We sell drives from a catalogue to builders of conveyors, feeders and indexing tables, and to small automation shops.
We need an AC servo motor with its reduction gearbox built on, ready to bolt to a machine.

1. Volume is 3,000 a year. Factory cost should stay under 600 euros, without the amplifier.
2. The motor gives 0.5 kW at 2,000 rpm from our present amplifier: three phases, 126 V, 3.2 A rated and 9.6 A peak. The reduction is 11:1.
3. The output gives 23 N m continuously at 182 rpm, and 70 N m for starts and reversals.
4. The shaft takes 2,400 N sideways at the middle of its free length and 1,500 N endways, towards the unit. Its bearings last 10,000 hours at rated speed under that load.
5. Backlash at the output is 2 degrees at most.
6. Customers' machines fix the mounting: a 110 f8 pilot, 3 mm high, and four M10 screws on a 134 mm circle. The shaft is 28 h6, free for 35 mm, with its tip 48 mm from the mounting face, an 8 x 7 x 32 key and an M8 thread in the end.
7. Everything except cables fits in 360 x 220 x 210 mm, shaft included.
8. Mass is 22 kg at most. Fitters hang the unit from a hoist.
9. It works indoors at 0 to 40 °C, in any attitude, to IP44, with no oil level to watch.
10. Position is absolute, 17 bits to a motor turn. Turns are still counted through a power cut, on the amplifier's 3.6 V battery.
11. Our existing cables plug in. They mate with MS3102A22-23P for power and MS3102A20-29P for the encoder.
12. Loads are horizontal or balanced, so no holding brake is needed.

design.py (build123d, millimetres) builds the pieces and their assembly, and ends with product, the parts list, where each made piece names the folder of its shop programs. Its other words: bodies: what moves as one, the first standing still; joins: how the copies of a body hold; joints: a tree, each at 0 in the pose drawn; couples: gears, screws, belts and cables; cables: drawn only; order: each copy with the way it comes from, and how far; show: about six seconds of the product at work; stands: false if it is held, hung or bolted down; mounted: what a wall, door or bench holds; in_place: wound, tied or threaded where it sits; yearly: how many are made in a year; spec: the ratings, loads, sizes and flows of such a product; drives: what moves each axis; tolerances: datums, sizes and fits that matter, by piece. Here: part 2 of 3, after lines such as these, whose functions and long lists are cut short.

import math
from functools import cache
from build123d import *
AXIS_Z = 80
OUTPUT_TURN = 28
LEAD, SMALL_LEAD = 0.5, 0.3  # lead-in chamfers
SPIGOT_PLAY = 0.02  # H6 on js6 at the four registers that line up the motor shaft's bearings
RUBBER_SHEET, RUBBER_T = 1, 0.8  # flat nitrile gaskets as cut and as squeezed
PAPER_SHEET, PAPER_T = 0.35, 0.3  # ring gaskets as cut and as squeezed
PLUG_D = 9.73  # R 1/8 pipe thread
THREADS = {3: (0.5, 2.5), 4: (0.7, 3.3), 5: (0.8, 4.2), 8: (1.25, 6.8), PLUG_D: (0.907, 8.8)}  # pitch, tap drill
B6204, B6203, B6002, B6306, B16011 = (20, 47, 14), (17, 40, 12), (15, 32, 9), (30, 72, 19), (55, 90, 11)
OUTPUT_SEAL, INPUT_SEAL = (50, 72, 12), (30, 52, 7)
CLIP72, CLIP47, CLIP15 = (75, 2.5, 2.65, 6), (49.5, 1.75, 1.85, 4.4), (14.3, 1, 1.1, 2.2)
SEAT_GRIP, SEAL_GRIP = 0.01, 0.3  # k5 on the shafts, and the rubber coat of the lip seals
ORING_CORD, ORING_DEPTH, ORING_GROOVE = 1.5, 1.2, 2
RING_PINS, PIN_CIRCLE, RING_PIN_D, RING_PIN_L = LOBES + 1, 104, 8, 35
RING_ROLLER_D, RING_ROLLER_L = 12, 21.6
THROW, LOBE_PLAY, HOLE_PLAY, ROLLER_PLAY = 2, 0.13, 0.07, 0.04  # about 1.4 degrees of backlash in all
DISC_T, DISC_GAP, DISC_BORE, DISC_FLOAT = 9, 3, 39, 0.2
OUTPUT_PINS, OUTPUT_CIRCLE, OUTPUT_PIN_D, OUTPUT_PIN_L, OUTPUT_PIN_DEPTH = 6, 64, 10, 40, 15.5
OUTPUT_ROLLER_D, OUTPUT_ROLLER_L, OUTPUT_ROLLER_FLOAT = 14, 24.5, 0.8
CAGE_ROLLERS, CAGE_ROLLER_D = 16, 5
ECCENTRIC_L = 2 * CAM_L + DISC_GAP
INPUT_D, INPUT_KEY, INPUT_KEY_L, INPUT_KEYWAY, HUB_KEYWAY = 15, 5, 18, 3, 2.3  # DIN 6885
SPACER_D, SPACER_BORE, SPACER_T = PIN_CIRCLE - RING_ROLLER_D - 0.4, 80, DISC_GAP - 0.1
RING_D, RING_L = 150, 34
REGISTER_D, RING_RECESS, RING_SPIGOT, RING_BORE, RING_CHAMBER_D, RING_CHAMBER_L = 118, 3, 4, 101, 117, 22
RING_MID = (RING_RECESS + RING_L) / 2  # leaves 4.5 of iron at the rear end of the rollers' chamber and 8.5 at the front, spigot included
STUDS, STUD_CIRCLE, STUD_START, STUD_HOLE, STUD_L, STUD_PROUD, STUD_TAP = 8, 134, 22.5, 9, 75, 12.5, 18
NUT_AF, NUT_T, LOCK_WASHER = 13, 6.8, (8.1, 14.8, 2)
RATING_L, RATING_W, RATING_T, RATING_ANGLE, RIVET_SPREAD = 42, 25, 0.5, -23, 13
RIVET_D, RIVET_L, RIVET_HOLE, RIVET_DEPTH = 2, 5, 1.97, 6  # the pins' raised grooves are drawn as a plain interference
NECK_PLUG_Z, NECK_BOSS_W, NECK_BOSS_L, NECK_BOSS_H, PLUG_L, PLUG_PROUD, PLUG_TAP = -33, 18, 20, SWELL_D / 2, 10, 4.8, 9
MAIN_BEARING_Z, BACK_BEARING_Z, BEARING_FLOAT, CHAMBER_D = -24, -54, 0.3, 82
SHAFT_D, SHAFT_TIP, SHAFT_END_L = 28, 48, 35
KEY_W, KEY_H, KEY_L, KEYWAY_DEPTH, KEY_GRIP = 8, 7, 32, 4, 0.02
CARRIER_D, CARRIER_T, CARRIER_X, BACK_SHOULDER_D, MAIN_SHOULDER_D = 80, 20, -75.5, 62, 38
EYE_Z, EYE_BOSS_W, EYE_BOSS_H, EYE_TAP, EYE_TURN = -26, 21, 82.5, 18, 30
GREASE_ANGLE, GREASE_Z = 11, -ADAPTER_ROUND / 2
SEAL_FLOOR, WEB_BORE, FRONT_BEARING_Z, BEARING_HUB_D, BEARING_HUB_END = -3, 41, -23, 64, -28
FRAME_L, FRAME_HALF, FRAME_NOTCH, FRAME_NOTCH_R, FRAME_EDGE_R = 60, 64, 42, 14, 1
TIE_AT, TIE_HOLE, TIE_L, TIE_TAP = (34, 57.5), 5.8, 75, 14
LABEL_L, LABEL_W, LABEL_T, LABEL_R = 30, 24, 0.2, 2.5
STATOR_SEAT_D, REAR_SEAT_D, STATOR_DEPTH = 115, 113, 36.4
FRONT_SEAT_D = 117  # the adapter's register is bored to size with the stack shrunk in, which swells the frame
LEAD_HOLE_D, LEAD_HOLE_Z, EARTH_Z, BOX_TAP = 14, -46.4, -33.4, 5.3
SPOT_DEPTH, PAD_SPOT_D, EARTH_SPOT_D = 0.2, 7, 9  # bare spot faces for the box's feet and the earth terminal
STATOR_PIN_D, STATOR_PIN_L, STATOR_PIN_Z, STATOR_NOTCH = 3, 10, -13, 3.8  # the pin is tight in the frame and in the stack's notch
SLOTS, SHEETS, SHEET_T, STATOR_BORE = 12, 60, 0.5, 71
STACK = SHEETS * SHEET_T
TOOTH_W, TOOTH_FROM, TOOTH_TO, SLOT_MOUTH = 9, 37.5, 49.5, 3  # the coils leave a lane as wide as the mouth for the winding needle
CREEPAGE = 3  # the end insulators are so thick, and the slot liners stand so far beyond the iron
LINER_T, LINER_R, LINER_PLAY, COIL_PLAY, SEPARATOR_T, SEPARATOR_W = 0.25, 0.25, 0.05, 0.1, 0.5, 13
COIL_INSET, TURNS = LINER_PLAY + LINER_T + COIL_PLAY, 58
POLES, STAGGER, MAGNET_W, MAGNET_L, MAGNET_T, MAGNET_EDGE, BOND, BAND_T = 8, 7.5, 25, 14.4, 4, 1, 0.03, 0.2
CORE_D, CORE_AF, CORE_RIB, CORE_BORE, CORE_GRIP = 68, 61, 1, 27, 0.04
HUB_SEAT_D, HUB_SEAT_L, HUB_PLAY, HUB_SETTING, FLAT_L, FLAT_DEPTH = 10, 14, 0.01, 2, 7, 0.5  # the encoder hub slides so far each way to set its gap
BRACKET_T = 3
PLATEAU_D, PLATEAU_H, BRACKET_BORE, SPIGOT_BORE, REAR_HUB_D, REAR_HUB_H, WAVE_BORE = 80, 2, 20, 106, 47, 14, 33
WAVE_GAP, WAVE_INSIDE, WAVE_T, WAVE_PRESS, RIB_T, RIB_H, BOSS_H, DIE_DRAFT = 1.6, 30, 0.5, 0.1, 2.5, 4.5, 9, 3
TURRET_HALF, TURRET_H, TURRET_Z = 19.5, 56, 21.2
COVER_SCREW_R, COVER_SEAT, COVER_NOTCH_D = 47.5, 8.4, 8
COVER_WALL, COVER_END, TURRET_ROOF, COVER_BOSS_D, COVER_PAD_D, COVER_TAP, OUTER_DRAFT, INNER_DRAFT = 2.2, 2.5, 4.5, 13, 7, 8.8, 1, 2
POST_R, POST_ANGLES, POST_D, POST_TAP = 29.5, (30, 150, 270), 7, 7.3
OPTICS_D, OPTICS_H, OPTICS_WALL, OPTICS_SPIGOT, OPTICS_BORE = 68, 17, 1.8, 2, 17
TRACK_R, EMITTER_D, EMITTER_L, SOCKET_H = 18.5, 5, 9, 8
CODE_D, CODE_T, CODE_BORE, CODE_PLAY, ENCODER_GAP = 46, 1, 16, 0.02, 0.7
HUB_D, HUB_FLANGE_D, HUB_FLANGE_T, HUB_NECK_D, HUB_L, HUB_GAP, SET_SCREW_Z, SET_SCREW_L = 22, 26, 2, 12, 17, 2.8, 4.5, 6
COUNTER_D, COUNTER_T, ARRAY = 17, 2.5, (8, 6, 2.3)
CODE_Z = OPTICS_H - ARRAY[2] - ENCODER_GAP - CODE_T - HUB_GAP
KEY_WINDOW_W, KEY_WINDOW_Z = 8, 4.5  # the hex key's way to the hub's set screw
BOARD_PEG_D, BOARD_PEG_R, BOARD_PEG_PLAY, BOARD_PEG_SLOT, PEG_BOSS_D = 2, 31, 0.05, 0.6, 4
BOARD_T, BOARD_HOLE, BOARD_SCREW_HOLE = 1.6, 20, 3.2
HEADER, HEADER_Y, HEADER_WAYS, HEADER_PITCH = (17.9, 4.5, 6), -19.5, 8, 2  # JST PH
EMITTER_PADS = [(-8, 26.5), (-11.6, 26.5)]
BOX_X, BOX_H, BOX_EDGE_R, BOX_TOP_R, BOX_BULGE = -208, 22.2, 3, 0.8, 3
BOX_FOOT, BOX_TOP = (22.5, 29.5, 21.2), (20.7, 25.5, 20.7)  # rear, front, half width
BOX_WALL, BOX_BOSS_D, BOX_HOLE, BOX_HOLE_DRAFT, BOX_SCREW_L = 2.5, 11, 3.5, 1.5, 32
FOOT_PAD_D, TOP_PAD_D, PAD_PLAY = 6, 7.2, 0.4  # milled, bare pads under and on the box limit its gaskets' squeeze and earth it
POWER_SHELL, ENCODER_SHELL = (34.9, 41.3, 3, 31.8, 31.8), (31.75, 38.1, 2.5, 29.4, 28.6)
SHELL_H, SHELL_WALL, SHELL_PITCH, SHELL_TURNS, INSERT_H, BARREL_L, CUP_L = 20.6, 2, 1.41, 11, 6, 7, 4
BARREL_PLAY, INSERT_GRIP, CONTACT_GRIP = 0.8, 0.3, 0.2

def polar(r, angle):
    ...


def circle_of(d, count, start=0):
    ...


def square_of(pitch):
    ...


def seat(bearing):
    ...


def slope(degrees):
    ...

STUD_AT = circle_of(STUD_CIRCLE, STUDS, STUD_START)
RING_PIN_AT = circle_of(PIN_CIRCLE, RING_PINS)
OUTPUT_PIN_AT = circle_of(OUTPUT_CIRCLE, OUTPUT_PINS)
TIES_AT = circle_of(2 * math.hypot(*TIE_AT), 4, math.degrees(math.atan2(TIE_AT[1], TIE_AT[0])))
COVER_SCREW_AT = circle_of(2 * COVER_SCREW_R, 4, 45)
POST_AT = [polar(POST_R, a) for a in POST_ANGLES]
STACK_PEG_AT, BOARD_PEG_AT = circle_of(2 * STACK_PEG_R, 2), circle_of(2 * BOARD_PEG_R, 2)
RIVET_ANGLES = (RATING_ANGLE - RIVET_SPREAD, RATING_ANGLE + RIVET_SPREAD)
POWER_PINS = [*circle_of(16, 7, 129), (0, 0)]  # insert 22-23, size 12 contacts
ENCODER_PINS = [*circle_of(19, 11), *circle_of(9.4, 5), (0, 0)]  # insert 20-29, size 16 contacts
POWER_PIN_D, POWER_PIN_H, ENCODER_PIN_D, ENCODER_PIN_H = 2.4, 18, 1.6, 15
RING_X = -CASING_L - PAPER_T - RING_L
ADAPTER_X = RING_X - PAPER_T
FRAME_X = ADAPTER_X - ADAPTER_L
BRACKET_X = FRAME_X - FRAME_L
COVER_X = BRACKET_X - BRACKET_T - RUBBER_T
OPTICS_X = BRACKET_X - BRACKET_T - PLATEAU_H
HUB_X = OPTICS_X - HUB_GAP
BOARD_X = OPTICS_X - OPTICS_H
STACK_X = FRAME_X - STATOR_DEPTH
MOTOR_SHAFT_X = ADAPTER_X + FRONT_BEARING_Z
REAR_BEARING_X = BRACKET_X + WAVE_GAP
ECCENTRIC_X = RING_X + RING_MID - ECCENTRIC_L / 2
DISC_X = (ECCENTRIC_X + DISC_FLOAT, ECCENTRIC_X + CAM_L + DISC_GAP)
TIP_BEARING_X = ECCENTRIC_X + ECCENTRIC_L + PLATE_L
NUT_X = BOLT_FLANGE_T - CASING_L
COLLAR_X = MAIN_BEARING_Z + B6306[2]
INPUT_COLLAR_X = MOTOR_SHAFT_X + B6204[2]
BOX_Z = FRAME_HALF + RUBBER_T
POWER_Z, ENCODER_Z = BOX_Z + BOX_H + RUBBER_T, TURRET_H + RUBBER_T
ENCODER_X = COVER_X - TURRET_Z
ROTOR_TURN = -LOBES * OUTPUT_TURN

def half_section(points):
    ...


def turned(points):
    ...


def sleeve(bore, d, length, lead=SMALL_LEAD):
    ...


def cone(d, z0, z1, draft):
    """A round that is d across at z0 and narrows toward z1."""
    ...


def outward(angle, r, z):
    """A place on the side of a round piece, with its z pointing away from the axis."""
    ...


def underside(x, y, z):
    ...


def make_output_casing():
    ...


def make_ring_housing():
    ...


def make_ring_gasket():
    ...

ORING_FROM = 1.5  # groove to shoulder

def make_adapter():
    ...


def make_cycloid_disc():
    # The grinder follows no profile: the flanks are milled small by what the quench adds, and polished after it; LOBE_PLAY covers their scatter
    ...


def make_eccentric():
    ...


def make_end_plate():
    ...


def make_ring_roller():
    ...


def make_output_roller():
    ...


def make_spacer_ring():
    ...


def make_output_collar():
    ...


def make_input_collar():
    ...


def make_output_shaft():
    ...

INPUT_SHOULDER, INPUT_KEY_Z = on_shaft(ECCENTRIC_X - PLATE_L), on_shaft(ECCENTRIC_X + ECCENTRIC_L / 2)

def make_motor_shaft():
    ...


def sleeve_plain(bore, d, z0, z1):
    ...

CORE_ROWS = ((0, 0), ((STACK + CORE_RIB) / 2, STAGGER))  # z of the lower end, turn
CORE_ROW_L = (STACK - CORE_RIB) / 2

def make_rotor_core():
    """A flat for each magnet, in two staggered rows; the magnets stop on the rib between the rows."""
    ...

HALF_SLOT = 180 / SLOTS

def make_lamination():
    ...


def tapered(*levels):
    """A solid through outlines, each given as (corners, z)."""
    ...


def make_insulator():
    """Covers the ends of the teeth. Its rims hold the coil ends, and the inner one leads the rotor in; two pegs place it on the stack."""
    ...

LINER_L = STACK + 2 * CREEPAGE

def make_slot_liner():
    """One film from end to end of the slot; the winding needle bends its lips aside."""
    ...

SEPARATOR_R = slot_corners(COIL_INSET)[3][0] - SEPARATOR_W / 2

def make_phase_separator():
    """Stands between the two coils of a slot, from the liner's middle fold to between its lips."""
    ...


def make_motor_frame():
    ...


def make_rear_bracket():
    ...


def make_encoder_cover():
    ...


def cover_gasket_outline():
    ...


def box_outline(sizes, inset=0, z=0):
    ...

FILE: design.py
def box_room():
    """The hollow, with the receptacle's opening."""
    deep, opening = BOX_H - BOX_WALL, POWER_SHELL[4] + BARREL_PLAY
    with BuildPart() as room:
        loft([box_outline(BOX_FOOT, BOX_WALL), box_outline(BOX_TOP, BOX_WALL + 0.3, deep)], ruled=True)
        with Locations(*square_of(POWER_SHELL[3])):
            add(cone(BOX_BOSS_D, deep, 0, INNER_DRAFT), mode=Mode.SUBTRACT)
        for x, y in square_of(POWER_SHELL[3]):
            web = lambda half: [(x - half - 4 * (x < 0), y), (x + half, y), (x + half, 1.4 * y), (x - half - 4 * (x < 0), 1.4 * y)]
            add(tapered((web(3), 0), (web(3.7), deep)), mode=Mode.SUBTRACT)
            if x < 0:
                side = lambda half: [(x, y - half), (x, y + half), (1.5 * x, y + half), (1.5 * x, y - half)]
                add(tapered((side(3), 0), (side(3.7), deep)), mode=Mode.SUBTRACT)
        add(cone(opening + 0.5, deep, BOX_H, 5))
    return room.part


BOX_PADS = (-RUBBER_T - SPOT_DEPTH, BOX_H + RUBBER_T)


def box_skin(stock=0):
    """The outside, with its pads and the cored screw holes."""
    foot, top = BOX_PADS[0] - stock, BOX_PADS[1] + stock
    with BuildPart() as skin:
        loft([box_outline(BOX_FOOT), box_outline(BOX_TOP, 0, BOX_H)], ruled=True)
        fillet(skin.edges().group_by(Axis.Z)[-1], BOX_TOP_R)
        with Locations(*square_of(POWER_SHELL[3])):
            add(cone(FOOT_PAD_D, 0, foot, DIE_DRAFT))
            add(cone(TOP_PAD_D, BOX_H, top, DIE_DRAFT))
            add(cone(BOX_HOLE + 2 * (top - foot) * slope(BOX_HOLE_DRAFT), top, foot, BOX_HOLE_DRAFT), mode=Mode.SUBTRACT)
    return skin.part


def make_connector_box():
    with BuildPart() as box:
        add(box_skin())
        add(box_room(), mode=Mode.SUBTRACT)
    return box.part


def box_gasket_outline():
    with BuildSketch() as outline:
        add(box_outline(BOX_FOOT))
        with Locations((3.5, 0)):
            RectangleRounded(BOX_FOOT[0] + BOX_FOOT[1] - 7, 21, 4, mode=Mode.SUBTRACT)
        with Locations(*square_of(POWER_SHELL[3])):
            Circle((FOOT_PAD_D + PAD_PLAY) / 2, mode=Mode.SUBTRACT)
    return outline.sketch


def shell_gasket_outline(shell):
    with BuildSketch() as outline:
        RectangleRounded(shell[3] + 9.4, shell[3] + 9.4, 4)
        Circle((shell[4] + BARREL_PLAY) / 2, mode=Mode.SUBTRACT)
        with Locations(*square_of(shell[3])):
            Circle(1.6, mode=Mode.SUBTRACT)
    return outline.sketch


def rubber_gasket(outline):
    with BuildPart() as gasket:
        extrude(outline, RUBBER_SHEET)
    return gasket.part


def make_cover_gasket():
    return rubber_gasket(cover_gasket_outline())


def make_box_gasket():
    return rubber_gasket(box_gasket_outline())


def make_power_gasket():
    with BuildSketch() as outline:
        add(shell_gasket_outline(POWER_SHELL))
        with PolarLocations(POWER_SHELL[3] / math.sqrt(2) + 5, 4, 45):
            SlotCenterToCenter(10, TOP_PAD_D + PAD_PLAY, mode=Mode.SUBTRACT)
    return rubber_gasket(outline.sketch)


def make_encoder_gasket():
    return rubber_gasket(shell_gasket_outline(ENCODER_SHELL))


CODE_PILOT_D = CODE_BORE - CODE_PLAY
HUB_OUTSIDE = [(HUB_NECK_D, HUB_L, SMALL_LEAD), (HUB_NECK_D, HUB_L - COUNTER_T), (CODE_PILOT_D, HUB_L - COUNTER_T, LEAD), (CODE_PILOT_D, CODE_Z), (HUB_FLANGE_D, CODE_Z, SMALL_LEAD),
               (HUB_FLANGE_D, CODE_Z - HUB_FLANGE_T, SMALL_LEAD), (HUB_D, CODE_Z - HUB_FLANGE_T), (HUB_D, 0, SMALL_LEAD)]
HUB_INSIDE = [(HUB_SEAT_D, 0, LEAD), (HUB_SEAT_D, HUB_L)]


def make_encoder_hub():
    """Its pilot centres the code disc; its set screw bears on the shaft's flat."""
    with BuildPart() as hub:
        revolve(half_section(HUB_OUTSIDE + HUB_INSIDE), Axis.Z)
        with Locations(outward(0, HUB_D / 2, SET_SCREW_Z)):
            Hole(3 / 2, HUB_D / 2)
    return hub.part


def make_optics_carrier():
    lean, floor = OPTICS_H * slope(0.6), OPTICS_WALL
    inside = OPTICS_D - 2 * OPTICS_WALL
    gap = lambda half: [(-half, TRACK_R), (half, TRACK_R), (half, TRACK_R + 5), (-half, TRACK_R + 5)]
    window = lambda half: [(POST_R, -half), (OPTICS_D, -half), (OPTICS_D, half), (POST_R, half)]
    with BuildPart() as carrier:
        revolve(half_section([(OPTICS_BORE, -OPTICS_SPIGOT), (BRACKET_BORE - 0.15, -OPTICS_SPIGOT, SMALL_LEAD), (BRACKET_BORE - 0.1, 0), (OPTICS_D, 0), (OPTICS_D - 2 * lean, OPTICS_H),
                              (inside + 2 * lean, OPTICS_H), (inside, floor, -0.8), (OPTICS_BORE + 0.1, floor)]), Axis.Z)
        with Locations(*POST_AT):
            add(cone(POST_D, floor, OPTICS_H, 0.6))
        with Locations(*BOARD_PEG_AT):
            add(cone(PEG_BOSS_D, floor, OPTICS_H, 0.6))
            add(turned([(0, OPTICS_H), (BOARD_PEG_D - BOARD_PEG_PLAY, OPTICS_H), (BOARD_PEG_D - BOARD_PEG_PLAY, OPTICS_H + BOARD_T + SMALL_LEAD, SMALL_LEAD), (0, OPTICS_H + BOARD_T + SMALL_LEAD)]))
        with Locations(Rot(0, 0, -ROTOR_TURN)):
            add(tapered((window(KEY_WINDOW_W / 2), KEY_WINDOW_Z), (window(KEY_WINDOW_W / 2 + 1), OPTICS_H)), mode=Mode.SUBTRACT)
        with Locations((0, TRACK_R)):
            add(cone(EMITTER_D + 3.2, floor, SOCKET_H, 1))
            add(cone(EMITTER_D + 0.25, SOCKET_H, floor, 0.8), mode=Mode.SUBTRACT)
        add(tapered((gap(1.3), floor), (gap(1.45), SOCKET_H)), mode=Mode.SUBTRACT)
        with Locations(*POST_AT):
            add(cone(3.7, OPTICS_H, 0, 0.6), mode=Mode.SUBTRACT)
    return carrier.part


def make_encoder_board():
    with BuildPart() as board:
        with BuildSketch():
            Circle(OPTICS_D / 2)
            Circle(BOARD_HOLE / 2, mode=Mode.SUBTRACT)
            with Locations(*POST_AT):
                Circle(BOARD_SCREW_HOLE / 2, mode=Mode.SUBTRACT)
            with Locations(BOARD_PEG_AT[0]):
                Circle(BOARD_PEG_D / 2, mode=Mode.SUBTRACT)
            with Locations(BOARD_PEG_AT[1]):
                SlotCenterToCenter(BOARD_PEG_SLOT, BOARD_PEG_D, mode=Mode.SUBTRACT)
        extrude(amount=BOARD_T)
    return board.part


def make_rating_plate():
    span = math.degrees(RATING_L / (RING_D / 2))
    with BuildPart() as plate:
        with BuildSketch(Plane.XZ.rotated((0, 0, -span / 2))):
            with Locations((RING_D / 2 + RATING_T / 2, 0)):
                Rectangle(RATING_T, RATING_W)
        revolve(axis=Axis.Z, revolution_arc=span)
        with Locations(*[outward(a, RING_D / 2 + 1, 0) for a in (-RIVET_SPREAD, RIVET_SPREAD)]):
            Hole(RIVET_D / 2 + 0.15, 2)
    return plate.part


def label_outline():
    with BuildSketch() as outline:
        RectangleRounded(LABEL_L, LABEL_W, LABEL_R)
    return outline.sketch


def make_motor_label():
    with BuildPart() as label:
        extrude(label_outline(), LABEL_T)
    return label.part


# ---------------------------------------------------------------- bought parts

def race_d(bearing):
    return bearing[0] + 0.32 * (bearing[1] - bearing[0])


def ball_track(bearing, play=0):
    """The room that the balls sweep."""
    bore, d, width = bearing
    with BuildPart() as track:
        with Locations((0, 0, width / 2)):
            Torus((bore + d) / 4, 0.13 * (d - bore) + play)
    return track.part


def make_inner_ring(bearing):
    bore, _, width = bearing
    lead = 1 if bearing == B6306 else LEAD
    with BuildPart() as ring:
        revolve(half_section([(bore, 0, lead), (race_d(bearing), 0), (race_d(bearing), width), (bore, width, lead)]), Axis.Z)
        add(ball_track(bearing, 0.02), mode=Mode.SUBTRACT)
    return ring.part


def make_outer_ring(bearing):
    """With the balls and their cage, which stand back from both faces."""
    bore, d, width = bearing
    gap, land = race_d(bearing) + 0.2, d - 0.32 * (d - bore)
    with BuildPart() as ring:
        revolve(half_section([(gap, LEAD), (land, LEAD), (land, 0), (d, 0, LEAD), (d, width, LEAD), (land, width), (land, width - LEAD), (gap, width - LEAD)]), Axis.Z)
        add(ball_track(bearing))
    return ring.part


def make_roller_cage():
    pitch = DISC_BORE - CAGE_ROLLER_D - 0.02
    with BuildPart() as cage:
        add(sleeve_plain(pitch - 2.4, pitch + 1, 0, DISC_T))
        with PolarLocations(pitch / 2, CAGE_ROLLERS):
            add(cone(CAGE_ROLLER_D, 0.8, DISC_T - 0.8, 0))
    return cage.part


def make_lip_seal(seal):
    shaft, d, width = seal
    return turned([(shaft + 0.6, width), (d + SEAL_GRIP, width, LEAD), (d + SEAL_GRIP, 0, LEAD), (d - 4, 0), (d - 4, width - 2), (shaft + 6, width - 2), (shaft + 6, 0.2 * width), (shaft + 2, 0.2 * width),
                   (shaft - 0.4, 0.35 * width), (shaft + 2, width - 2), (shaft + 0.6, width - 1)])


def make_retaining_ring(clip, inside=True):
    groove, thickness, _, breadth = clip
    way = -1 if inside else 1
    with BuildPart() as ring:
        with BuildSketch():
            Circle(max(groove / 2, groove / 2 + way * breadth))
            Circle(min(groove / 2, groove / 2 + way * breadth), mode=Mode.SUBTRACT)
            Polygon((0, 0), polar(groove, -10), polar(groove, 10), align=None, mode=Mode.SUBTRACT)
            with Locations(*[polar(groove / 2 + way * 0.6 * breadth, a) for a in (-17, 17)]):
                Circle(0.2 * breadth, mode=Mode.SUBTRACT)
        extrude(amount=thickness)
    return ring.part


def make_wave_washer():
    swing = (WAVE_GAP - WAVE_T) / 2 + WAVE_PRESS
    wave = lambda d: Edge.make_spline([Vector(*polar(d / 2, a), (WAVE_GAP - WAVE_T) / 2 + swing * math.cos(math.radians(3 * a))) for a in range(0, 360, 10)], periodic=True)
    with BuildPart() as washer:
        add(Solid.extrude(Face.make_surface_from_curves(wave(WAVE_INSIDE), wave(B6203[1] - 1)), Vector(0, 0, WAVE_T)))
    return washer.part


def make_oring(bore):
    with BuildPart() as ring:
        Torus((bore - ORING_DEPTH) / 2, ORING_CORD / 2)
    return ring.part


def make_dowel(d, length):
    return turned([(0, 0), (d, 0, 0.8), (d, length, 0.8), (0, length)])


def make_output_key():
    with BuildPart() as key:
        Box(KEY_W, KEY_H, KEY_L, align=(Align.CENTER, Align.MIN, Align.MAX))
        chamfer(key.edges().filter_by(Axis.Z), 0.4)
    return key.part


def make_input_key():
    with BuildPart() as key:
        with BuildSketch(Plane.XZ):
            SlotOverall(INPUT_KEY_L, INPUT_KEY, rotation=90)
        extrude(amount=-INPUT_KEY)
    return key.part


def make_magnet():
    base, half = CORE_AF / 2 + BOND, MAGNET_W / 2
    with BuildPart() as magnet:
        with BuildSketch():
            with BuildLine():
                Polyline((base + MAGNET_EDGE, half), (base, half), (base, -half), (base + MAGNET_EDGE, -half))
                ThreePointArc((base + MAGNET_EDGE, -half), (base + MAGNET_T, 0), (base + MAGNET_EDGE, half))
            make_face()
        extrude(amount=MAGNET_L)
    return magnet.part


def make_rotor_band():
    bore = CORE_AF + 2 * (MAGNET_T + 2 * BOND)
    return sleeve_plain(bore, bore + 2 * BAND_T, 0, STACK)


COIL_FROM, COIL_TO = TOOTH_FROM + COIL_INSET, TOOTH_TO - COIL_INSET
COIL_EYE = (TOOTH_W + 2 * COIL_INSET, LINER_L)


def coil_build(r):
    return r * slope(HALF_SLOT) - SLOT_MOUTH / 2 / math.cos(math.radians(HALF_SLOT)) - COIL_EYE[0] / 2


def make_coil():
    with BuildPart() as coil:
        for r in (COIL_FROM, COIL_TO):
            with BuildSketch(Plane.YZ.offset(r)):
                RectangleRounded(COIL_EYE[0] + 2 * coil_build(r), COIL_EYE[1] + 2 * coil_build(r), coil_build(r) + 1)
        loft(ruled=True)
        Box(2 * TOOTH_TO, *COIL_EYE, mode=Mode.SUBTRACT)
    return coil.part


def hexagon(af, z0, z1):
    return tapered(*[(circle_of(af / math.cos(math.radians(30)), 6), z) for z in (z0, z1)])


def make_cap_screw(d, length):
    head, key = {4: (7, 3), 5: (8.5, 4)}[d]
    with BuildPart() as screw:
        revolve(half_section([(0, -length), (d, -length, 0.12 * d), (d, 0), (head, 0), (head, d, 0.1 * d), (0, d)]), Axis.Z)
        add(hexagon(key, 0.45 * d, d), mode=Mode.SUBTRACT)
    return screw.part


def make_pan_screw(d, length, washer=0):
    """washer: the thickness of a captive washer under the head."""
    head, high = {3: (5.6, 2.4), 4: (8, 3.1)}[d]
    with BuildPart() as screw:
        revolve(half_section([(0, -length), (d, -length, 0.12 * d), (d, 0), (head, 0), (head, high, -0.5 * high), (0, high)]), Axis.Z)
        if washer:
            add(cone(head + 1.4, -washer, 0, 0))
        with Locations((0, 0, high)):
            for turn in (0, 90):
                Box(d, 0.22 * d, high, rotation=(0, 0, turn), mode=Mode.SUBTRACT)
    return screw.part


def make_set_screw():
    with BuildPart() as screw:
        revolve(half_section([(0, -SET_SCREW_L), (3, -SET_SCREW_L, 0.36), (3, 0), (0, 0)]), Axis.Z)
        add(hexagon(1.5, -2, 0), mode=Mode.SUBTRACT)
    return screw.part


def make_stud():
    return turned([(0, -STUD_L), (8, -STUD_L, 0.6), (8, 0, 0.6), (0, 0)])


def make_nut():
    with BuildPart() as nut:
        add(hexagon(NUT_AF, 0, NUT_T))
        revolve(half_section([(8, 0), (NUT_AF, 0), (NUT_AF + 2.2, 0.8), (NUT_AF + 2.2, NUT_T - 0.8), (NUT_AF, NUT_T), (8, NUT_T)]), Axis.Z, mode=Mode.INTERSECT)
    return nut.part


def make_lock_washer():
    bore, d, thickness = LOCK_WASHER
    with BuildPart() as washer:
        add(sleeve_plain(bore, d, 0, thickness))
        Box(d, 0.8, 3 * thickness, align=(Align.MIN, Align.CENTER, Align.CENTER), mode=Mode.SUBTRACT)
    return washer.part


def make_grease_plug():
    with BuildPart() as plug:
        revolve(half_section([(0, PLUG_PROUD - PLUG_L), (PLUG_D, PLUG_PROUD - PLUG_L, 0.8), (PLUG_D, PLUG_PROUD, LEAD), (0, PLUG_PROUD)]), Axis.Z)
        add(hexagon(5, PLUG_PROUD - 5, PLUG_PROUD), mode=Mode.SUBTRACT)
    return plug.part


EYE_SHANK = 15


def make_eye_bolt():
    ring_r, bar, centre, collar = 13.15, 6.3, 17, 16  # JIS B 1168 M8
    with BuildPart() as eye:
        revolve(half_section([(0, -EYE_SHANK), (8, -EYE_SHANK, 0.8), (8, 0), (collar, 0), (collar, 4, -1.5), (7, 6.5), (0, 6.5)]), Axis.Z)
        with Locations((0, 0, centre)):
            Torus(ring_r, bar / 2, rotation=(0, 90, 0))
    return eye.part


def make_drive_rivet():
    return turned([(0, -RIVET_L), (RIVET_D, -RIVET_L, 0.3), (RIVET_D, 0), (1.8 * RIVET_D, 0), (1.8 * RIVET_D, 1.3, -1.1), (0, 1.3)])


def make_receptacle(shell):
    thread, flange, flange_t, holes, barrel = shell
    bore, crest = thread - 2 * SHELL_WALL, SHELL_H - 1.2
    turns = [p for k in range(SHELL_TURNS) for p in ((thread, crest - k * SHELL_PITCH), (thread - 1.4, crest - (k + 0.42) * SHELL_PITCH), (thread, crest - (k + 0.84) * SHELL_PITCH))]
    with BuildPart() as receptacle:
        revolve(half_section([(barrel - 2 * SHELL_WALL, -BARREL_L), (barrel, -BARREL_L, LEAD), (barrel, 0), (thread, 0), *turns[::-1], (thread - 1.4, SHELL_H), (bore, SHELL_H), (bore, INSERT_H), (barrel - 2 * SHELL_WALL, INSERT_H)]), Axis.Z)
        with BuildSketch():
            RectangleRounded(flange, flange, 4)
            Circle(barrel / 2, mode=Mode.SUBTRACT)
            with Locations(*square_of(holes)):
                Circle(1.6, mode=Mode.SUBTRACT)
        extrude(amount=flange_t)
        with Locations((bore / 2 - 0.4, 0, INSERT_H)):
            Box(2, 2.4, SHELL_H - INSERT_H - 2, align=(Align.CENTER, Align.CENTER, Align.MIN))
    return receptacle.part


def make_insert(shell, pins, pin_d):
    """The rubber body that holds the contacts apart."""
    with BuildPart() as insert:
        with BuildSketch(Plane.XY.offset(-BARREL_L)):
            Circle((shell[4] - 2 * SHELL_WALL + INSERT_GRIP) / 2)
            with Locations(*pins):
                Circle((pin_d - CONTACT_GRIP) / 2, mode=Mode.SUBTRACT)
        extrude(amount=BARREL_L + INSERT_H)
    return insert.part


def make_contact(d, height):
    return turned([(0, -BARREL_L - CUP_L), (d, -BARREL_L - CUP_L), (d, height, -0.4 * d), (0, height)])


def make_spring_pin():
    """At its free size, 0.3 over the hole's."""
    with BuildPart() as pin:
        revolve(half_section([(2.1, 0), (STATOR_PIN_D + 0.3, 0, 0.4), (STATOR_PIN_D + 0.3, -STATOR_PIN_L, 0.4), (2.1, -STATOR_PIN_L)]), Axis.Z)
        Box(STATOR_PIN_D, 1, 3 * STATOR_PIN_L, align=(Align.MIN, Align.CENTER, Align.CENTER), mode=Mode.SUBTRACT)
    return pin.part


def make_grommet():
    bore, rim, groove = 10, 15.6, 8
    return turned([(bore, 1, -0.5), (rim, 1), (rim, 0), (LEAD_HOLE_D, 0), (LEAD_HOLE_D, -groove), (rim, -groove), (LEAD_HOLE_D - 0.5, -groove - 1.5), (bore, -groove - 1.5, -0.5)])


LUG_T, LUG_REACH, TOOTHED_T = 0.8, 10, 0.5


def make_toothed_washer():
    with BuildPart() as washer:
        add(sleeve_plain(4.3, 8, 0, TOOTHED_T))
        with PolarLocations(4, 8):
            Box(1.8, 1.2, 3 * TOOTHED_T, mode=Mode.SUBTRACT)
    return washer.part


def make_earth_lug():
    with BuildPart() as lug:
        with BuildSketch():
            Circle(4)
            Rectangle(LUG_REACH, 3.4, align=(Align.MAX, Align.CENTER))
            Circle(2.15, mode=Mode.SUBTRACT)
        extrude(amount=LUG_T)
        with Locations((2.4 - LUG_REACH, 0, 1.7)):
            Cylinder(1.6, 4.8, rotation=(0, 90, 0))
    return lug.part


def make_code_disc():
    return sleeve_plain(CODE_BORE, CODE_D, 0, CODE_T)


def make_counter_magnet():
    return sleeve(HUB_NECK_D + 2 * BOND, COUNTER_D, COUNTER_T)


def make_emitter():
    return turned([(0, 0), (EMITTER_D, 0), (EMITTER_D, EMITTER_L, -2), (0, EMITTER_L)])


def make_photodiode_array():
    with BuildPart() as array:
        Box(*ARRAY, align=(Align.CENTER, Align.CENTER, Align.MAX))
    return array.part


PLUG_BODY, PLUG_GRIP = (HEADER[0] - 1.2, HEADER[1] - 1.2, 6.8), 0.04


def make_board_socket():
    with BuildPart() as socket:
        Box(*HEADER, align=(Align.CENTER, Align.CENTER, Align.MIN))
        with Locations((0, 0, 1.2)):
            Box(PLUG_BODY[0] - PLUG_GRIP, *PLUG_BODY[1:], align=(Align.CENTER, Align.CENTER, Align.MIN), mode=Mode.SUBTRACT)
        with Locations((0, HEADER[1] / 2, HEADER[2])):
            Box(12, 2, 7, mode=Mode.SUBTRACT)
    return socket.part


def make_board_plug():
    with BuildPart() as plug:
        Box(*PLUG_BODY, align=(Align.CENTER, Align.CENTER, Align.MIN))
        with Locations((0, PLUG_BODY[1] / 2, PLUG_BODY[2] - 2.6)):
            Box(11.6, 1.2, 5.2)
    return plug.part


# ---------------------------------------------------------------- assembly

def at(x, turn=0):
    """On the axis, with the piece's z toward the output and its y up."""
    return Plane((x, 0, AXIS_Z), (0, 1, 0), (1, 0, 0)).location * Rot(0, 0, turn)


def back(x, turn=0):
    """On the axis, facing the rear."""
    return at(x, turn) * Rot(0, 180, 0)


def above(x, height):
    return Pos(x, 0, AXIS_Z + height)


def point(place, *xyz):
    return [round(v, 3) for v in (place * Pos(*xyz)).position]


def disc_place(k):
    return at(DISC_X[k]) * Pos(*polar(THROW, ROTOR_TURN + 180 * k)) * Rot(0, 0, OUTPUT_TURN + 180 * k)


OUTPUT_ROLLER_X = CARRIER_X - OUTPUT_ROLLER_FLOAT - OUTPUT_ROLLER_L
EYE_PLACE = at(ADAPTER_X) * outward(0, EYE_BOSS_H, EYE_Z) * Rot(0, 0, EYE_TURN)
PLUG_PLACES = [at(0) * outward(0, NECK_BOSS_H, NECK_PLUG_Z), at(ADAPTER_X) * outward(GREASE_ANGLE, RING_D / 2, GREASE_Z)]
MAGNET_PLACES = [(z, ROTOR_TURN + turn + 360 * k / POLES) for z, turn in ((CORE_ROW_L - MAGNET_L, 0), CORE_ROWS[1]) for k in range(POLES)]
HUB_PLACE = back(HUB_X, ROTOR_TURN)
BOARD_TOP = back(BOARD_X - BOARD_T)
LUG_PLACE = above(FRAME_X + EARTH_Z, FRAME_HALF - SPOT_DEPTH + TOOTHED_T) * Rot(0, 0, 180)

if __name__ == "__main__":
    ring_gasket, stud, nut, lock_washer, grease_plug, rivet = make_ring_gasket(), make_stud(), make_nut(), make_lock_washer(), make_grease_plug(), make_drive_rivet()
    ring_pin, ring_roller, output_pin, output_roller = make_dowel(RING_PIN_D, RING_PIN_L), make_ring_roller(), make_dowel(OUTPUT_PIN_D, OUTPUT_PIN_L), make_output_roller()
    disc, cage, end_plate, casing_ring = make_cycloid_disc(), make_roller_cage(), make_end_plate(), make_retaining_ring(CLIP72)
    lamination, insulator, liner, separator, coil, magnet = make_lamination(), make_insulator(), make_slot_liner(), make_phase_separator(), make_coil(), make_magnet()
    tie_screw, cover_screw, board_screw = make_cap_screw(5, TIE_L), make_cap_screw(4, 16), make_pan_screw(3, 25)
    box_screw, shell_screw = make_pan_screw(3, BOX_SCREW_L, 0.5), make_pan_screw(3, 8)
    power_contact, encoder_contact = make_contact(POWER_PIN_D, POWER_PIN_H), make_contact(ENCODER_PIN_D, ENCODER_PIN_H)
    assembly = Compound(children=[
        at(ADAPTER_X) * make_adapter(),  # Adapter-1
        at(RING_X) * make_ring_housing(),  # Ring housing-1
        at(0) * make_output_casing(),  # Output casing-1
        *[at(x + (PAPER_T - PAPER_SHEET) / 2) * ring_gasket for x in (ADAPTER_X, RING_X + RING_L)],  # Ring gasket
        *[at(NUT_X + STUD_PROUD) * Pos(*p) * stud for p in STUD_AT],  # Stud
        *[at(NUT_X) * Pos(*p) * lock_washer for p in STUD_AT],  # Spring lock washer
        *[at(NUT_X + LOCK_WASHER[2]) * Pos(*p) * nut for p in STUD_AT],  # Nut
        *[place * grease_plug for place in PLUG_PLACES],  # Grease plug
        EYE_PLACE * make_eye_bolt(),  # Eye bolt-1
        at(RING_X + RING_L / 2, RATING_ANGLE) * make_rating_plate(),  # Rating plate-1
        *[at(RING_X) * outward(a, RING_D / 2 + RATING_T, RING_L / 2) * rivet for a in RIVET_ANGLES],  # Drive rivet
        *[at(RING_X + RING_RECESS) * Pos(*p) * ring_pin for p in RING_PIN_AT],  # Ring pin
        *[at(RING_X + RING_MID - RING_ROLLER_L / 2) * Pos(*p) * ring_roller for p in RING_PIN_AT],  # Ring roller
        *[disc_place(k) * disc for k in (0, 1)],  # Cycloid disc
        at(RING_X + RING_MID - SPACER_T / 2) * make_spacer_ring(),  # Spacer ring-1
        at(ECCENTRIC_X, ROTOR_TURN) * make_eccentric(),  # Eccentric-1
        *[disc_place(k) * cage for k in (0, 1)],  # Eccentric bearing
        *[place * end_plate for place in (back(ECCENTRIC_X), at(ECCENTRIC_X + ECCENTRIC_L))],  # End plate
        at(MOTOR_SHAFT_X + INPUT_KEY_Z, ROTOR_TURN) * Pos(0, INPUT_D / 2 - INPUT_KEYWAY) * make_input_key(),  # Input key-1
        at(TIP_BEARING_X) * make_inner_ring(B6002),  # Tip bearing inner-1
        at(TIP_BEARING_X) * make_outer_ring(B6002),  # Tip bearing outer-1

        at(TIP_BEARING_X + B6002[2]) * make_retaining_ring(CLIP15, False),  # Tip circlip-1
        at(CARRIER_X, OUTPUT_TURN) * make_output_shaft(),  # Output shaft-1
        *[at(CARRIER_X + OUTPUT_PIN_DEPTH - OUTPUT_PIN_L, OUTPUT_TURN) * Pos(*p) * output_pin for p in OUTPUT_PIN_AT],  # Output pin
        *[at(OUTPUT_ROLLER_X, OUTPUT_TURN) * Pos(*p) * output_roller for p in OUTPUT_PIN_AT],  # Output roller
        at(SHAFT_TIP, OUTPUT_TURN) * Pos(0, SHAFT_D / 2 - KEYWAY_DEPTH) * make_output_key(),  # Output key-1
        at(BACK_BEARING_Z) * make_inner_ring(B16011),  # Carrier bearing inner-1
        at(BACK_BEARING_Z) * make_outer_ring(B16011),  # Carrier bearing outer-1
        at(MAIN_BEARING_Z) * make_inner_ring(B6306),  # Output bearing inner-1
        at(MAIN_BEARING_Z) * make_outer_ring(B6306),  # Output bearing outer-1
        *[at(x) * casing_ring for x in (MAIN_BEARING_Z - CLIP72[1], COLLAR_X)],  # Casing circlip
        at(COLLAR_X) * make_output_collar(),  # Output collar-1
        at(COLLAR_X + CLIP72[1]) * make_lip_seal(OUTPUT_SEAL),  # Output seal-1
        at(INPUT_COLLAR_X) * make_input_collar(),  # Input collar-1
        back(ADAPTER_X + SEAL_FLOOR + INPUT_SEAL[2]) * make_lip_seal(INPUT_SEAL),  # Input seal-1
        at(MOTOR_SHAFT_X) * make_inner_ring(B6204),  # Front bearing inner-1
        at(MOTOR_SHAFT_X) * make_outer_ring(B6204),  # Front bearing outer-1
        at(INPUT_COLLAR_X) * make_retaining_ring(CLIP47),  # Adapter circlip-1
        at(MOTOR_SHAFT_X, ROTOR_TURN) * make_motor_shaft(),  # Motor shaft-1
        at(STACK_X, ROTOR_TURN) * make_rotor_core(),  # Rotor core-1
        *[at(STACK_X + z, a) * magnet for z, a in MAGNET_PLACES],  # Rotor magnet
        at(STACK_X) * make_rotor_band(),  # Rotor band-1
        at(REAR_BEARING_X) * make_inner_ring(B6203),  # Rear bearing inner-1
        at(REAR_BEARING_X) * make_outer_ring(B6203),  # Rear bearing outer-1
        at(BRACKET_X) * make_wave_washer(),  # Wave washer-1
        at(FRAME_X) * make_motor_frame(),  # Motor frame-1
        *[at(STACK_X + k * SHEET_T) * lamination for k in range(SHEETS)],  # Stator lamination
        *[place * insulator for place in (back(STACK_X), at(STACK_X + STACK))],  # Stator insulator
        *[at(STACK_X - CREEPAGE, HALF_SLOT + 360 * k / SLOTS) * liner for k in range(SLOTS)],  # Slot liner
        *[at(STACK_X + STACK / 2, 360 * k / SLOTS) * coil for k in range(SLOTS)],  # Stator coil
        *[at(STACK_X + STACK / 2, HALF_SLOT + 360 * k / SLOTS) * Pos(SEPARATOR_R, SEPARATOR_T / 2) * Rot(90, 0, 0) * separator for k in range(SLOTS)],  # Phase separator
        at(FRAME_X - ORING_FROM - ORING_GROOVE / 2) * make_oring(FRONT_SEAT_D),  # Front O-ring-1
        at(BRACKET_X + ORING_FROM + ORING_GROOVE / 2) * make_oring(REAR_SEAT_D),  # Rear O-ring-1
        at(BRACKET_X) * make_rear_bracket(),  # Rear bracket-1
        *[at(BRACKET_X - BRACKET_T) * underside(x, y, 0) * tie_screw for x, y in TIES_AT],  # Tie screw, thread lock
        at(FRAME_X - FRAME_L / 2) * outward(0, FRAME_HALF, 0) * make_motor_label(),  # Motor label-1
        back(OPTICS_X) * make_optics_carrier(),  # Optics carrier-1
        back(OPTICS_X - OPTICS_WALL) * Pos(0, TRACK_R) * make_emitter(),  # Encoder LED-1
        HUB_PLACE * make_encoder_hub(),  # Encoder hub-1
        back(HUB_X - CODE_Z) * make_code_disc(),  # Encoder code disc-1
        back(HUB_X - HUB_L + COUNTER_T) * make_counter_magnet(),  # Turn counter magnet-1
        HUB_PLACE * outward(0, HUB_SEAT_D / 2 - FLAT_DEPTH + SET_SCREW_L, SET_SCREW_Z) * make_set_screw(),  # Hub screw, thread lock-1
        back(BOARD_X) * make_encoder_board(),  # Encoder board-1
        back(BOARD_X) * Pos(0, TRACK_R) * make_photodiode_array(),  # Photodiode array-1
        BOARD_TOP * Pos(0, HEADER_Y) * make_board_socket(),  # Board socket-1
        BOARD_TOP * Pos(0, HEADER_Y, 1.2) * make_board_plug(),  # Board plug-1
        *[BOARD_TOP * Pos(*p) * board_screw for p in POST_AT],  # Board screw, thread lock
        back(COVER_X + RUBBER_T) * make_cover_gasket(),  # Cover gasket-1
        back(COVER_X) * make_encoder_cover(),  # Encoder cover-1
        *[back(COVER_X - COVER_SEAT) * Pos(*p) * cover_screw for p in COVER_SCREW_AT],  # Cover screw, thread lock
        above(ENCODER_X, TURRET_H) * make_encoder_gasket(),  # Encoder gasket-1
        above(ENCODER_X, ENCODER_Z) * make_receptacle(ENCODER_SHELL),  # Encoder receptacle-1
        above(ENCODER_X, ENCODER_Z) * make_insert(ENCODER_SHELL, ENCODER_PINS, ENCODER_PIN_D),  # Encoder insert-1
        *[above(ENCODER_X, ENCODER_Z) * Pos(*p) * encoder_contact for p in ENCODER_PINS],  # Encoder contact
        *[above(ENCODER_X, ENCODER_Z + ENCODER_SHELL[2]) * Pos(*p) * shell_screw for p in square_of(ENCODER_SHELL[3])],  # Receptacle screw, thread lock
        above(FRAME_X + STATOR_PIN_Z, FRAME_HALF) * make_spring_pin(),  # Stator pin-1
        above(FRAME_X + LEAD_HOLE_Z, FRAME_HALF) * make_grommet(),  # Lead grommet-1
        above(FRAME_X + EARTH_Z, FRAME_HALF - SPOT_DEPTH) * make_toothed_washer(),  # Earth washer-1
        LUG_PLACE * make_earth_lug(),  # Earth lug-1
        LUG_PLACE * Pos(0, 0, LUG_T) * make_pan_screw(4, 6),  # Earth screw-1
        above(BOX_X, FRAME_HALF) * make_box_gasket(),  # Box gasket-1
        above(BOX_X, BOX_Z) * make_connector_box(),  # Connector box-1
        above(BOX_X, BOX_Z + BOX_H) * make_power_gasket(),  # Power gasket-1
        above(BOX_X, POWER_Z) * make_receptacle(POWER_SHELL),  # Power receptacle-1
        above(BOX_X, POWER_Z) * make_insert(POWER_SHELL, POWER_PINS, POWER_PIN_D),  # Power insert-1
        *[above(BOX_X, POWER_Z) * Pos(*p) * power_contact for p in POWER_PINS],  # Power contact
        *[above(BOX_X, POWER_Z + POWER_SHELL[2] + 0.5) * Pos(*p) * box_screw for p in square_of(POWER_SHELL[3])],  # Box screw, thread lock
    ])


def copies(name, count):
    return [f"{name}-{k + 1}" for k in range(count)]


def made(folder, material, finish, **more):
    return {"folder": folder, "material": material, "finish": finish, **more}


def bought(name, material, finish, grams, **more):
    return {"bought": name, "material": material, "finish": finish, "grams": grams, **more}


def bearing_rings(piece, name, grams=None):
    rings = {"inner": 0.35, "outer": 0.65}
    return {f"{piece} {ring}": bought(name, "bearing steel 100Cr6", "steel", round(share * grams)) if grams else {"bought": name} for ring, share in rings.items()}


def fit(d, z, size, centre=(0, 0), **more):
    """A round that is d across at z."""
    return {"at": [centre[0] + d / 2, centre[1], z], "size": size, **more}


def holes(places, d, z, size, position):
    return [{"at": [x, y, z], "d": d, "size": size, "position": position} for x, y in places]


def level(d, z, place):
    """A plane face, by a point that lies d / 2 from the axis."""
    return {"at": [d / 2, 0, z], "place": place}


def bearing_seat(d, z, **more):
    return fit(d, z, "H6", ra=1.6, **more)


def register(d, z, **more):
    return fit(d, z, "H6", **more)


def spigot(d, z, **more):
    return fit(d - SPIGOT_PLAY, z, "js6", **more)


def journal(bearing, z, **more):
    return fit(seat(bearing), z, "js5", ra=0.4, **more)


def drawing(datums, *features):
    """datums: the face that the piece seats on and the round that centres it, each as (diameter, z)."""
    return {"general": "ISO 2768-mK", "datums": [[d / 2, 0, z] for d, z in datums], "features": list(features)}


def sleeve_drawing(sizes, bore, outside, **more):
    middle = sizes[2] / 2
    return drawing([((sizes[0] + sizes[1]) / 2, 0), (sizes[0], middle)], fit(sizes[0], middle, bore), fit(sizes[1], middle, outside, position=IN_LINE, **more))


def male_thread(d, top, tip):
    return [{"male": True, "d": d, "pitch": THREADS[d][0], "from": [0, 0, top], "to": [0, 0, tip]}]


def put(names, way, travel):
    return {"put": [names] if isinstance(names, str) else names, "from": way, "travel": travel}


def one_by_one(names, way, travel):
    return [put(name, way, travel) for name in names]


def radially(angle):
    return [0, *[round(v, 5) for v in polar(1, angle)]]


FRONT, REAR, UP, DOWN = [1, 0, 0], [-1, 0, 0], [0, 0, 1], [0, 0, -1]
WIRE_X = STACK_X - 12
COIL_START, COIL_FINISH = 42, 46
PHASE_COILS = (2, 3, 4)
HARNESS_BOW = 18  # slack for drawing the cover back, laid away from the turning hub


def coil_end(k, r, way):
    return ["housing", point(at(STACK_X - CREEPAGE - coil_build(r), 360 * k / SLOTS), r, 0, 0), way]


def coil_link(k, to, r, end=COIL_START):
    """From the finish of one coil round the back of the winding to another coil, in glass sleeving."""
    a, b = 360 * k / SLOTS, 360 * to / SLOTS
    turn, count = math.copysign(1, b - a), 3 if abs(to - k) > 1 else 1
    angles = [a + turn * 9 + (b - a - turn * 18) * (i / (count - 1) if count > 1 else 0.5) for i in range(count)]
    return {"d": 1.4, "finish": "#e6dfc8 plastic", "through": [coil_end(k, COIL_FINISH, REAR), *[["housing", point(at(WIRE_X, t), r, 0, 0), radially(t + turn * 90)] for t in angles], coil_end(to, end, FRONT)]}


def power_cup(k):
    return ["housing", point(above(BOX_X, POWER_Z), *POWER_PINS[k], -BARREL_L - CUP_L), DOWN]


def in_box(*points):
    """A loop of slack, so that the box can be lifted to solder the cups; points are measured from the middle of its foot."""
    return [["housing", point(above(BOX_X, FRAME_HALF), *p), way] for p, way in points]


def phase_lead(k, colour):
    side = 1 - k
    if side:
        loop = in_box(((0.5, 6.5 * side, 7.8), FRONT), ((5.7, 11.7 * side, 7.4), [0, side, 0]), ((0.5, 16.9 * side, 7), REAR), ((-6.5, 10.5 * side, 6.4), [-0.45, -0.89 * side, 0]))
    else:
        loop = in_box(((-2, 3, 7.2), [0.95, 0.3, 0]), ((13, 5.5, 11), [0.97, 0, 0.25]), ((18.5, 0, 12), [0, -1, 0]), ((13, -5.5, 11.5), [-0.97, 0, -0.25]), ((-6, -2.5, 5.8), [-0.95, 0.3, 0]))
    way = [["housing", [FRAME_X + LEAD_HOLE_Z - 2.5, 2.6 * side, AXIS_Z + FRAME_HALF - depth], DOWN] for depth in (1, 8)]
    way.append(["housing", [WIRE_X - 1.5, 12 * side, AXIS_Z + 44], [0, 0.75 * side, -0.66]] if side else ["housing", [WIRE_X - 1, 0, AXIS_Z + 47], DOWN])
    return {"d": 1.6, "finish": f"{colour} plastic", "through": [power_cup(k), *loop, *way, coil_end(PHASE_COILS[k], COIL_START, FRONT)]}


def earth_lead():
    loop = in_box(((5.5, 0, 7.5), FRONT), ((20, -7, 6.5), FRONT), ((26, -1.5, 5), [0, 1, 0]), ((20, 3, 3), [-0.98, -0.15, -0.1]))
    return {"d": 1.6, "finish": "green plastic", "through": [power_cup(7), *loop, ["housing", point(LUG_PLACE, -LUG_REACH, 0, 1.7), REAR]]}


def encoder_wire(k, contact, colour):
    y = (k - (HEADER_WAYS - 1) / 2) * HEADER_PITCH
    plug = point(BOARD_TOP, -y, HEADER_Y, 1.2 + PLUG_BODY[2])
    return {"d": 0.9, "finish": f"{colour} plastic", "through": [["housing", plug, REAR], ["housing", [plug[0] - 5, y, plug[2] + 5], UP], ["housing", [plug[0] - 5, y + HARNESS_BOW, AXIS_Z + 8], UP],
                                                                 ["housing", point(above(ENCODER_X, ENCODER_Z), *ENCODER_PINS[contact], -BARREL_L - CUP_L), UP]]}


def emitter_lead(k, colour):
    x, y = EMITTER_PADS[k]
    return {"d": 0.7, "finish": f"{colour} plastic", "through": [["housing", point(back(OPTICS_X), 0.5 - k, TRACK_R + EMITTER_D / 2, 4), UP], ["housing", point(back(OPTICS_X), x / 2, y + 0.5, 6), [-0.5, 0.87, 0]],
                                                                 ["housing", point(back(BOARD_X), x, y, 0), REAR]]}


PAINT, STEEL, BLACK = "#2b2a2d paint", "steel", "blackened steel"
BEARING_STEEL = "bearing steel 100Cr6"
LAMINATIONS, COILS, MAGNETS = copies("Stator lamination", SHEETS), copies("Stator coil", SLOTS), copies("Rotor magnet", 2 * POLES)
LINERS, SEPARATORS = copies("Slot liner", SLOTS), copies("Phase separator", SLOTS)
POWER_CONTACTS, ENCODER_CONTACTS = copies("Power contact", len(POWER_PINS)), copies("Encoder contact", len(ENCODER_PINS))
IN_LINE, BORED_IN_LINE, STACKED = 0.02, 0.03, 0.05  # the zones for rounds that share an axis on small pieces and on housings, and the band each way for faces in a chain of lengths
AXIS = {"type": "hinge", "at": [0, 0, AXIS_Z], "axis": FRONT}

product = {
    "name": "AC servo gearmotor with 11:1 cycloidal reducer",
    "yearly": 3000,
    "pieces": {
        "Adapter": made("adapter", "cast iron", PAINT, threads=[{"male": False, "d": 8, "pitch": THREADS[8][0], "from": [x, y, 0], "to": [x, y, -STUD_TAP]} for x, y in STUD_AT]),
        "Ring housing": made("ring_housing", "cast iron", PAINT),
        "Output casing": made("output_casing", "cast iron", PAINT),
        "Ring gasket": made("ring_gasket", "card", "#3a2a24 plastic"),  # brown oil-proof gasket paper
        "Rating plate": made("rating_plate", "aluminium 5052-H32", "aluminium"),
        "Ring roller": made("ring_roller", BEARING_STEEL, STEEL),
        "Output roller": made("output_roller", BEARING_STEEL, STEEL),
        "Cycloid disc": made("cycloid_disc", BEARING_STEEL, STEEL),
        "Spacer ring": made("spacer_ring", "cast iron", "cast iron"),
        "Eccentric": made("eccentric", BEARING_STEEL, STEEL),
        "End plate": made("end_plate", BEARING_STEEL, STEEL),
        "Output shaft": made("output_shaft", "alloy steel 42CrMo4", STEEL),
        "Output collar": made("output_collar", "steel C45", STEEL),
        "Input collar": made("input_collar", "steel C45", STEEL),
        "Motor shaft": made("motor_shaft", "alloy steel 42CrMo4", STEEL),
        "Rotor core": made("rotor_core", "steel C45", STEEL),
        "Motor frame": made("motor_frame", "aluminium 6063-T6", PAINT),
        "Stator lamination": made("lamination", "electrical steel M400-50A", STEEL),
        "Stator insulator": made("insulator", "PBT-GF30 V0", "#e6dfc8 plastic"),
        **{name: made(name.lower().replace(" ", "_"), "PET", "#e9a9b4 plastic") for name in ("Slot liner", "Phase separator")},  # class F polyester laminate
        "Rear bracket": made("rear_bracket", "aluminium A380", PAINT),
        "Motor label": made("motor_label", "PET", "#d8d6d0 plastic"),
        "Optics carrier": made("optics_carrier", "PBT-GF30", "black plastic"),
        "Encoder hub": made("encoder_hub", "aluminium 6061-T6", "aluminium"),
        "Encoder board": made("encoder_board", "FR4", "green plastic"),
        "Encoder cover": made("encoder_cover", "aluminium A380", PAINT),
        "Connector box": made("connector_box", "aluminium A380", PAINT),
        **{name: made(name.lower().replace(" ", "_"), "rubber NBR", "black rubber") for name in ("Cover gasket", "Box gasket", "Power gasket", "Encoder gasket")},
        # Each stud is threaded at its ends only, and locked in the adapter with adhesive
        "Stud": {"bought": f"ROD M8x{STUD_L}", "finish": BLACK},
        "Nut": {"bought": "ISO4032 M8", "finish": PAINT},
        "Spring lock washer": bought("DIN 127 B 8 spring lock washer", "spring steel", PAINT, 1.6),
        "Grease plug": bought("hexagon socket pipe plug R 1/8", "steel C45", BLACK, 4, threads=male_thread(PLUG_D, PLUG_PROUD, PLUG_PROUD - PLUG_L)),
        "Eye bolt": bought("lifting eye bolt JIS B 1168 M8", "mild steel S235", "#4a4436 paint", 31, threads=male_thread(8, 0, -EYE_SHANK)),
        "Drive rivet": bought("round-head grooved drive pin ISO 8746 2 x 5", "brass C260", "brass", 0.2),
        "Ring pin": bought(f"hardened and ground dowel pin ISO 8734 {RING_PIN_D} x {RING_PIN_L}", BEARING_STEEL, STEEL, 14),
        "Output pin": bought(f"hardened and ground dowel pin ISO 8734 {OUTPUT_PIN_D} x {OUTPUT_PIN_L}", BEARING_STEEL, STEEL, 25),
        "Eccentric bearing": bought(f"cylindrical roller and cage bearing 29 x 39 x {DISC_T}", BEARING_STEEL, STEEL, 22),
        "Input key": bought(f"parallel key DIN 6885 A 5 x 5 x {INPUT_KEY_L}", "steel C45", STEEL, 3.3),
        "Output key": bought("parallel key DIN 6885 B 8 x 7 x 32", "steel C45", STEEL, 13),
        # The reducer's bearings run open in its 200 g of grease, which is not drawn; the motor's two are shielded and greased for life
        # The motor shaft's three have C3 clearance, which with their seats' play takes up 0.05 of the 0.06 by which the registers may set them out of line; the rest loads the tip bearing with under 200 N
        **bearing_rings("Tip bearing", "BEARING 6002"),
        **bearing_rings("Front bearing", "BEARING 6204"),
        **bearing_rings("Rear bearing", "BEARING 6203"),
        **bearing_rings("Carrier bearing", "deep groove ball bearing 16011, 55 x 90 x 11", 260),
        **bearing_rings("Output bearing", "deep groove ball bearing 6306, 30 x 72 x 19, dynamic rating at least 28 kN", 350),
        "Tip circlip": bought("circlip DIN 471 15 x 1", "spring steel", BLACK, 0.7, flexible=True),
        "Adapter circlip": bought("circlip DIN 472 47 x 1.75", "spring steel", BLACK, 7, flexible=True),
        "Casing circlip": bought("circlip DIN 472 72 x 2.5", "spring steel", BLACK, 19, flexible=True),
        "Wave washer": bought(f"bearing preload wave washer {WAVE_INSIDE} x 39 x {WAVE_T}, 3 mm free", "spring steel", BLACK, 2, flexible=True),
        "Output seal": bought("radial shaft lip seal 50 x 72 x 12", "rubber NBR", "black rubber", 35),
        "Input seal": bought("radial shaft lip seal 30 x 52 x 7", "rubber NBR", "black rubber", 15),
        "Front O-ring": bought("O-ring 114 x 1.5 NBR", "rubber NBR", "black rubber", 0.8),
        "Rear O-ring": bought("O-ring 110 x 1.5 NBR", "rubber NBR", "black rubber", 0.8),
        "Rotor magnet": bought(f"sintered NdFeB loaf magnet N38SH {MAGNET_W} x {MAGNET_L} x {MAGNET_T}, not magnetised", "NdFeB", "nickel", 8.2),
        "Rotor band": bought("glass-fibre banding tape, class F", "glass fibre", "#c9b98a plastic", 2.5),
        # The wire is bought and wound on the teeth in the shop; each coil is drawn as its room, of which the wire fills 53%
        "Stator coil": bought(f"enamelled copper wire 0.75, class F, {TURNS} turns of the 126 V 3.2 A motor winding", "copper", "copper", 26),
        "Tie screw, thread lock": {"bought": f"ISO4762 M5x{TIE_L}", "finish": PAINT},
        "Cover screw, thread lock": {"bought": "ISO4762 M4x16", "finish": PAINT},
        "Hub screw, thread lock": {"bought": f"ISO4026 M3x{SET_SCREW_L}"},
        "Board screw, thread lock": {"bought": "ISO7045 M3x25"},
        "Receptacle screw, thread lock": {"bought": "ISO7045 M3x8", "finish": BLACK},  # 0.3 N m on each gives the gasket its squeeze
        "Earth screw": {"bought": "ISO7045 M4x6"},
        "Box screw, thread lock": bought("pan head screw M3 x 32 with captive internally toothed washer", "bolt steel 23MnB4", BLACK, 2, threads=male_thread(3, -0.5, -BOX_SCREW_L)),
        "Stator pin": bought(f"slotted spring pin ISO 8752 {STATOR_PIN_D} x {STATOR_PIN_L}", "spring steel", BLACK, 0.35, flexible=True),
        "Lead grommet": bought("cable grommet, bore 10, for a hole of 14 in a wall of 8", "silicone", "black rubber", 1),
        "Earth washer": bought("toothed lock washer DIN 6797 A 4.3", "spring steel", "zinc steel", 0.1),
        "Earth lug": bought("crimp ring terminal M4, 1.25 mm2", "copper", "tin", 0.6),
        "Encoder LED": bought("infrared LED 850 nm with collimating lens, 20 mA", "PC", "clear", 0.4),
        "Encoder code disc": bought("chrome-on-glass code disc 46 x 1, bore 16 H6 ground true to its three nonius tracks within 0.01, 17 bit absolute encoder", "glass", "clear", 3.6),
        "Turn counter magnet": bought("two-pole ring magnet 17 x 12 x 2.5", "NdFeB", "nickel", 2),
        "Photodiode array": bought("encoder photodiode array with reticle and amplifiers, three differential sine and cosine tracks, 5 V", "PC", "black plastic", 0.3),
        "Board socket": bought("keyed socket JST B8B-PH-K, 2 A", "PA6", "white plastic", 0.4),
        "Board plug": bought("keyed plug JST PHR-8, 2 A", "PA6", "white plastic", 0.4),
        # Shell, insert and contacts of each receptacle are bought put together; the shell's dark plating conducts, and its 18 threads an inch are drawn as rings
        "Power receptacle": bought("box receptacle connector MS3102A22-23P, 1 3/8-18 UNEF, 250 V 23 A", "aluminium 6061-T6", "#2f2b22 paint", 31),
        "Encoder receptacle": bought("box receptacle connector MS3102A20-29P, 1 1/4-18 UNEF", "aluminium 6061-T6", "#453c22 paint", 25),
        "Power insert": bought("chloroprene connector insert 22-23, eight ways", "rubber CR", "black rubber", 10),
        "Encoder insert": bought("chloroprene connector insert 20-29, seventeen ways", "rubber CR", "black rubber", 8),
        "Power contact": bought("size 12 pin contact with solder cup, 23 A", "brass C260", "silver", 1.1),
        "Encoder contact": bought("size 16 pin contact with solder cup, 13 A", "brass C260", "silver", 0.5),
    },
    # Ring rollers, output rollers, roller cages, balls and the spacer ring turn freely; each is listed with a body that carries it
    "bodies": {
        "housing": ["Adapter-1"],
        "output": ["Output shaft-1", "Output key-1", "Output collar-1", "Output bearing inner-1", "Carrier bearing inner-1", "Tip bearing outer-1",
                   *copies("Output pin", OUTPUT_PINS), *copies("Output roller", OUTPUT_PINS)],
        "rotor": ["Motor shaft-1", "Rotor core-1", *MAGNETS, "Rotor band-1", "Front bearing inner-1", "Rear bearing inner-1", "Tip bearing inner-1", "Tip circlip-1", "Input collar-1", "Input key-1",
                  "Eccentric-1", *copies("Eccentric bearing", 2), *copies("End plate", 2), "Encoder hub-1", "Encoder code disc-1", "Turn counter magnet-1", "Hub screw, thread lock-1"],
        "first disc": ["Cycloid disc-1"],
        "second disc": ["Cycloid disc-2"],
    },
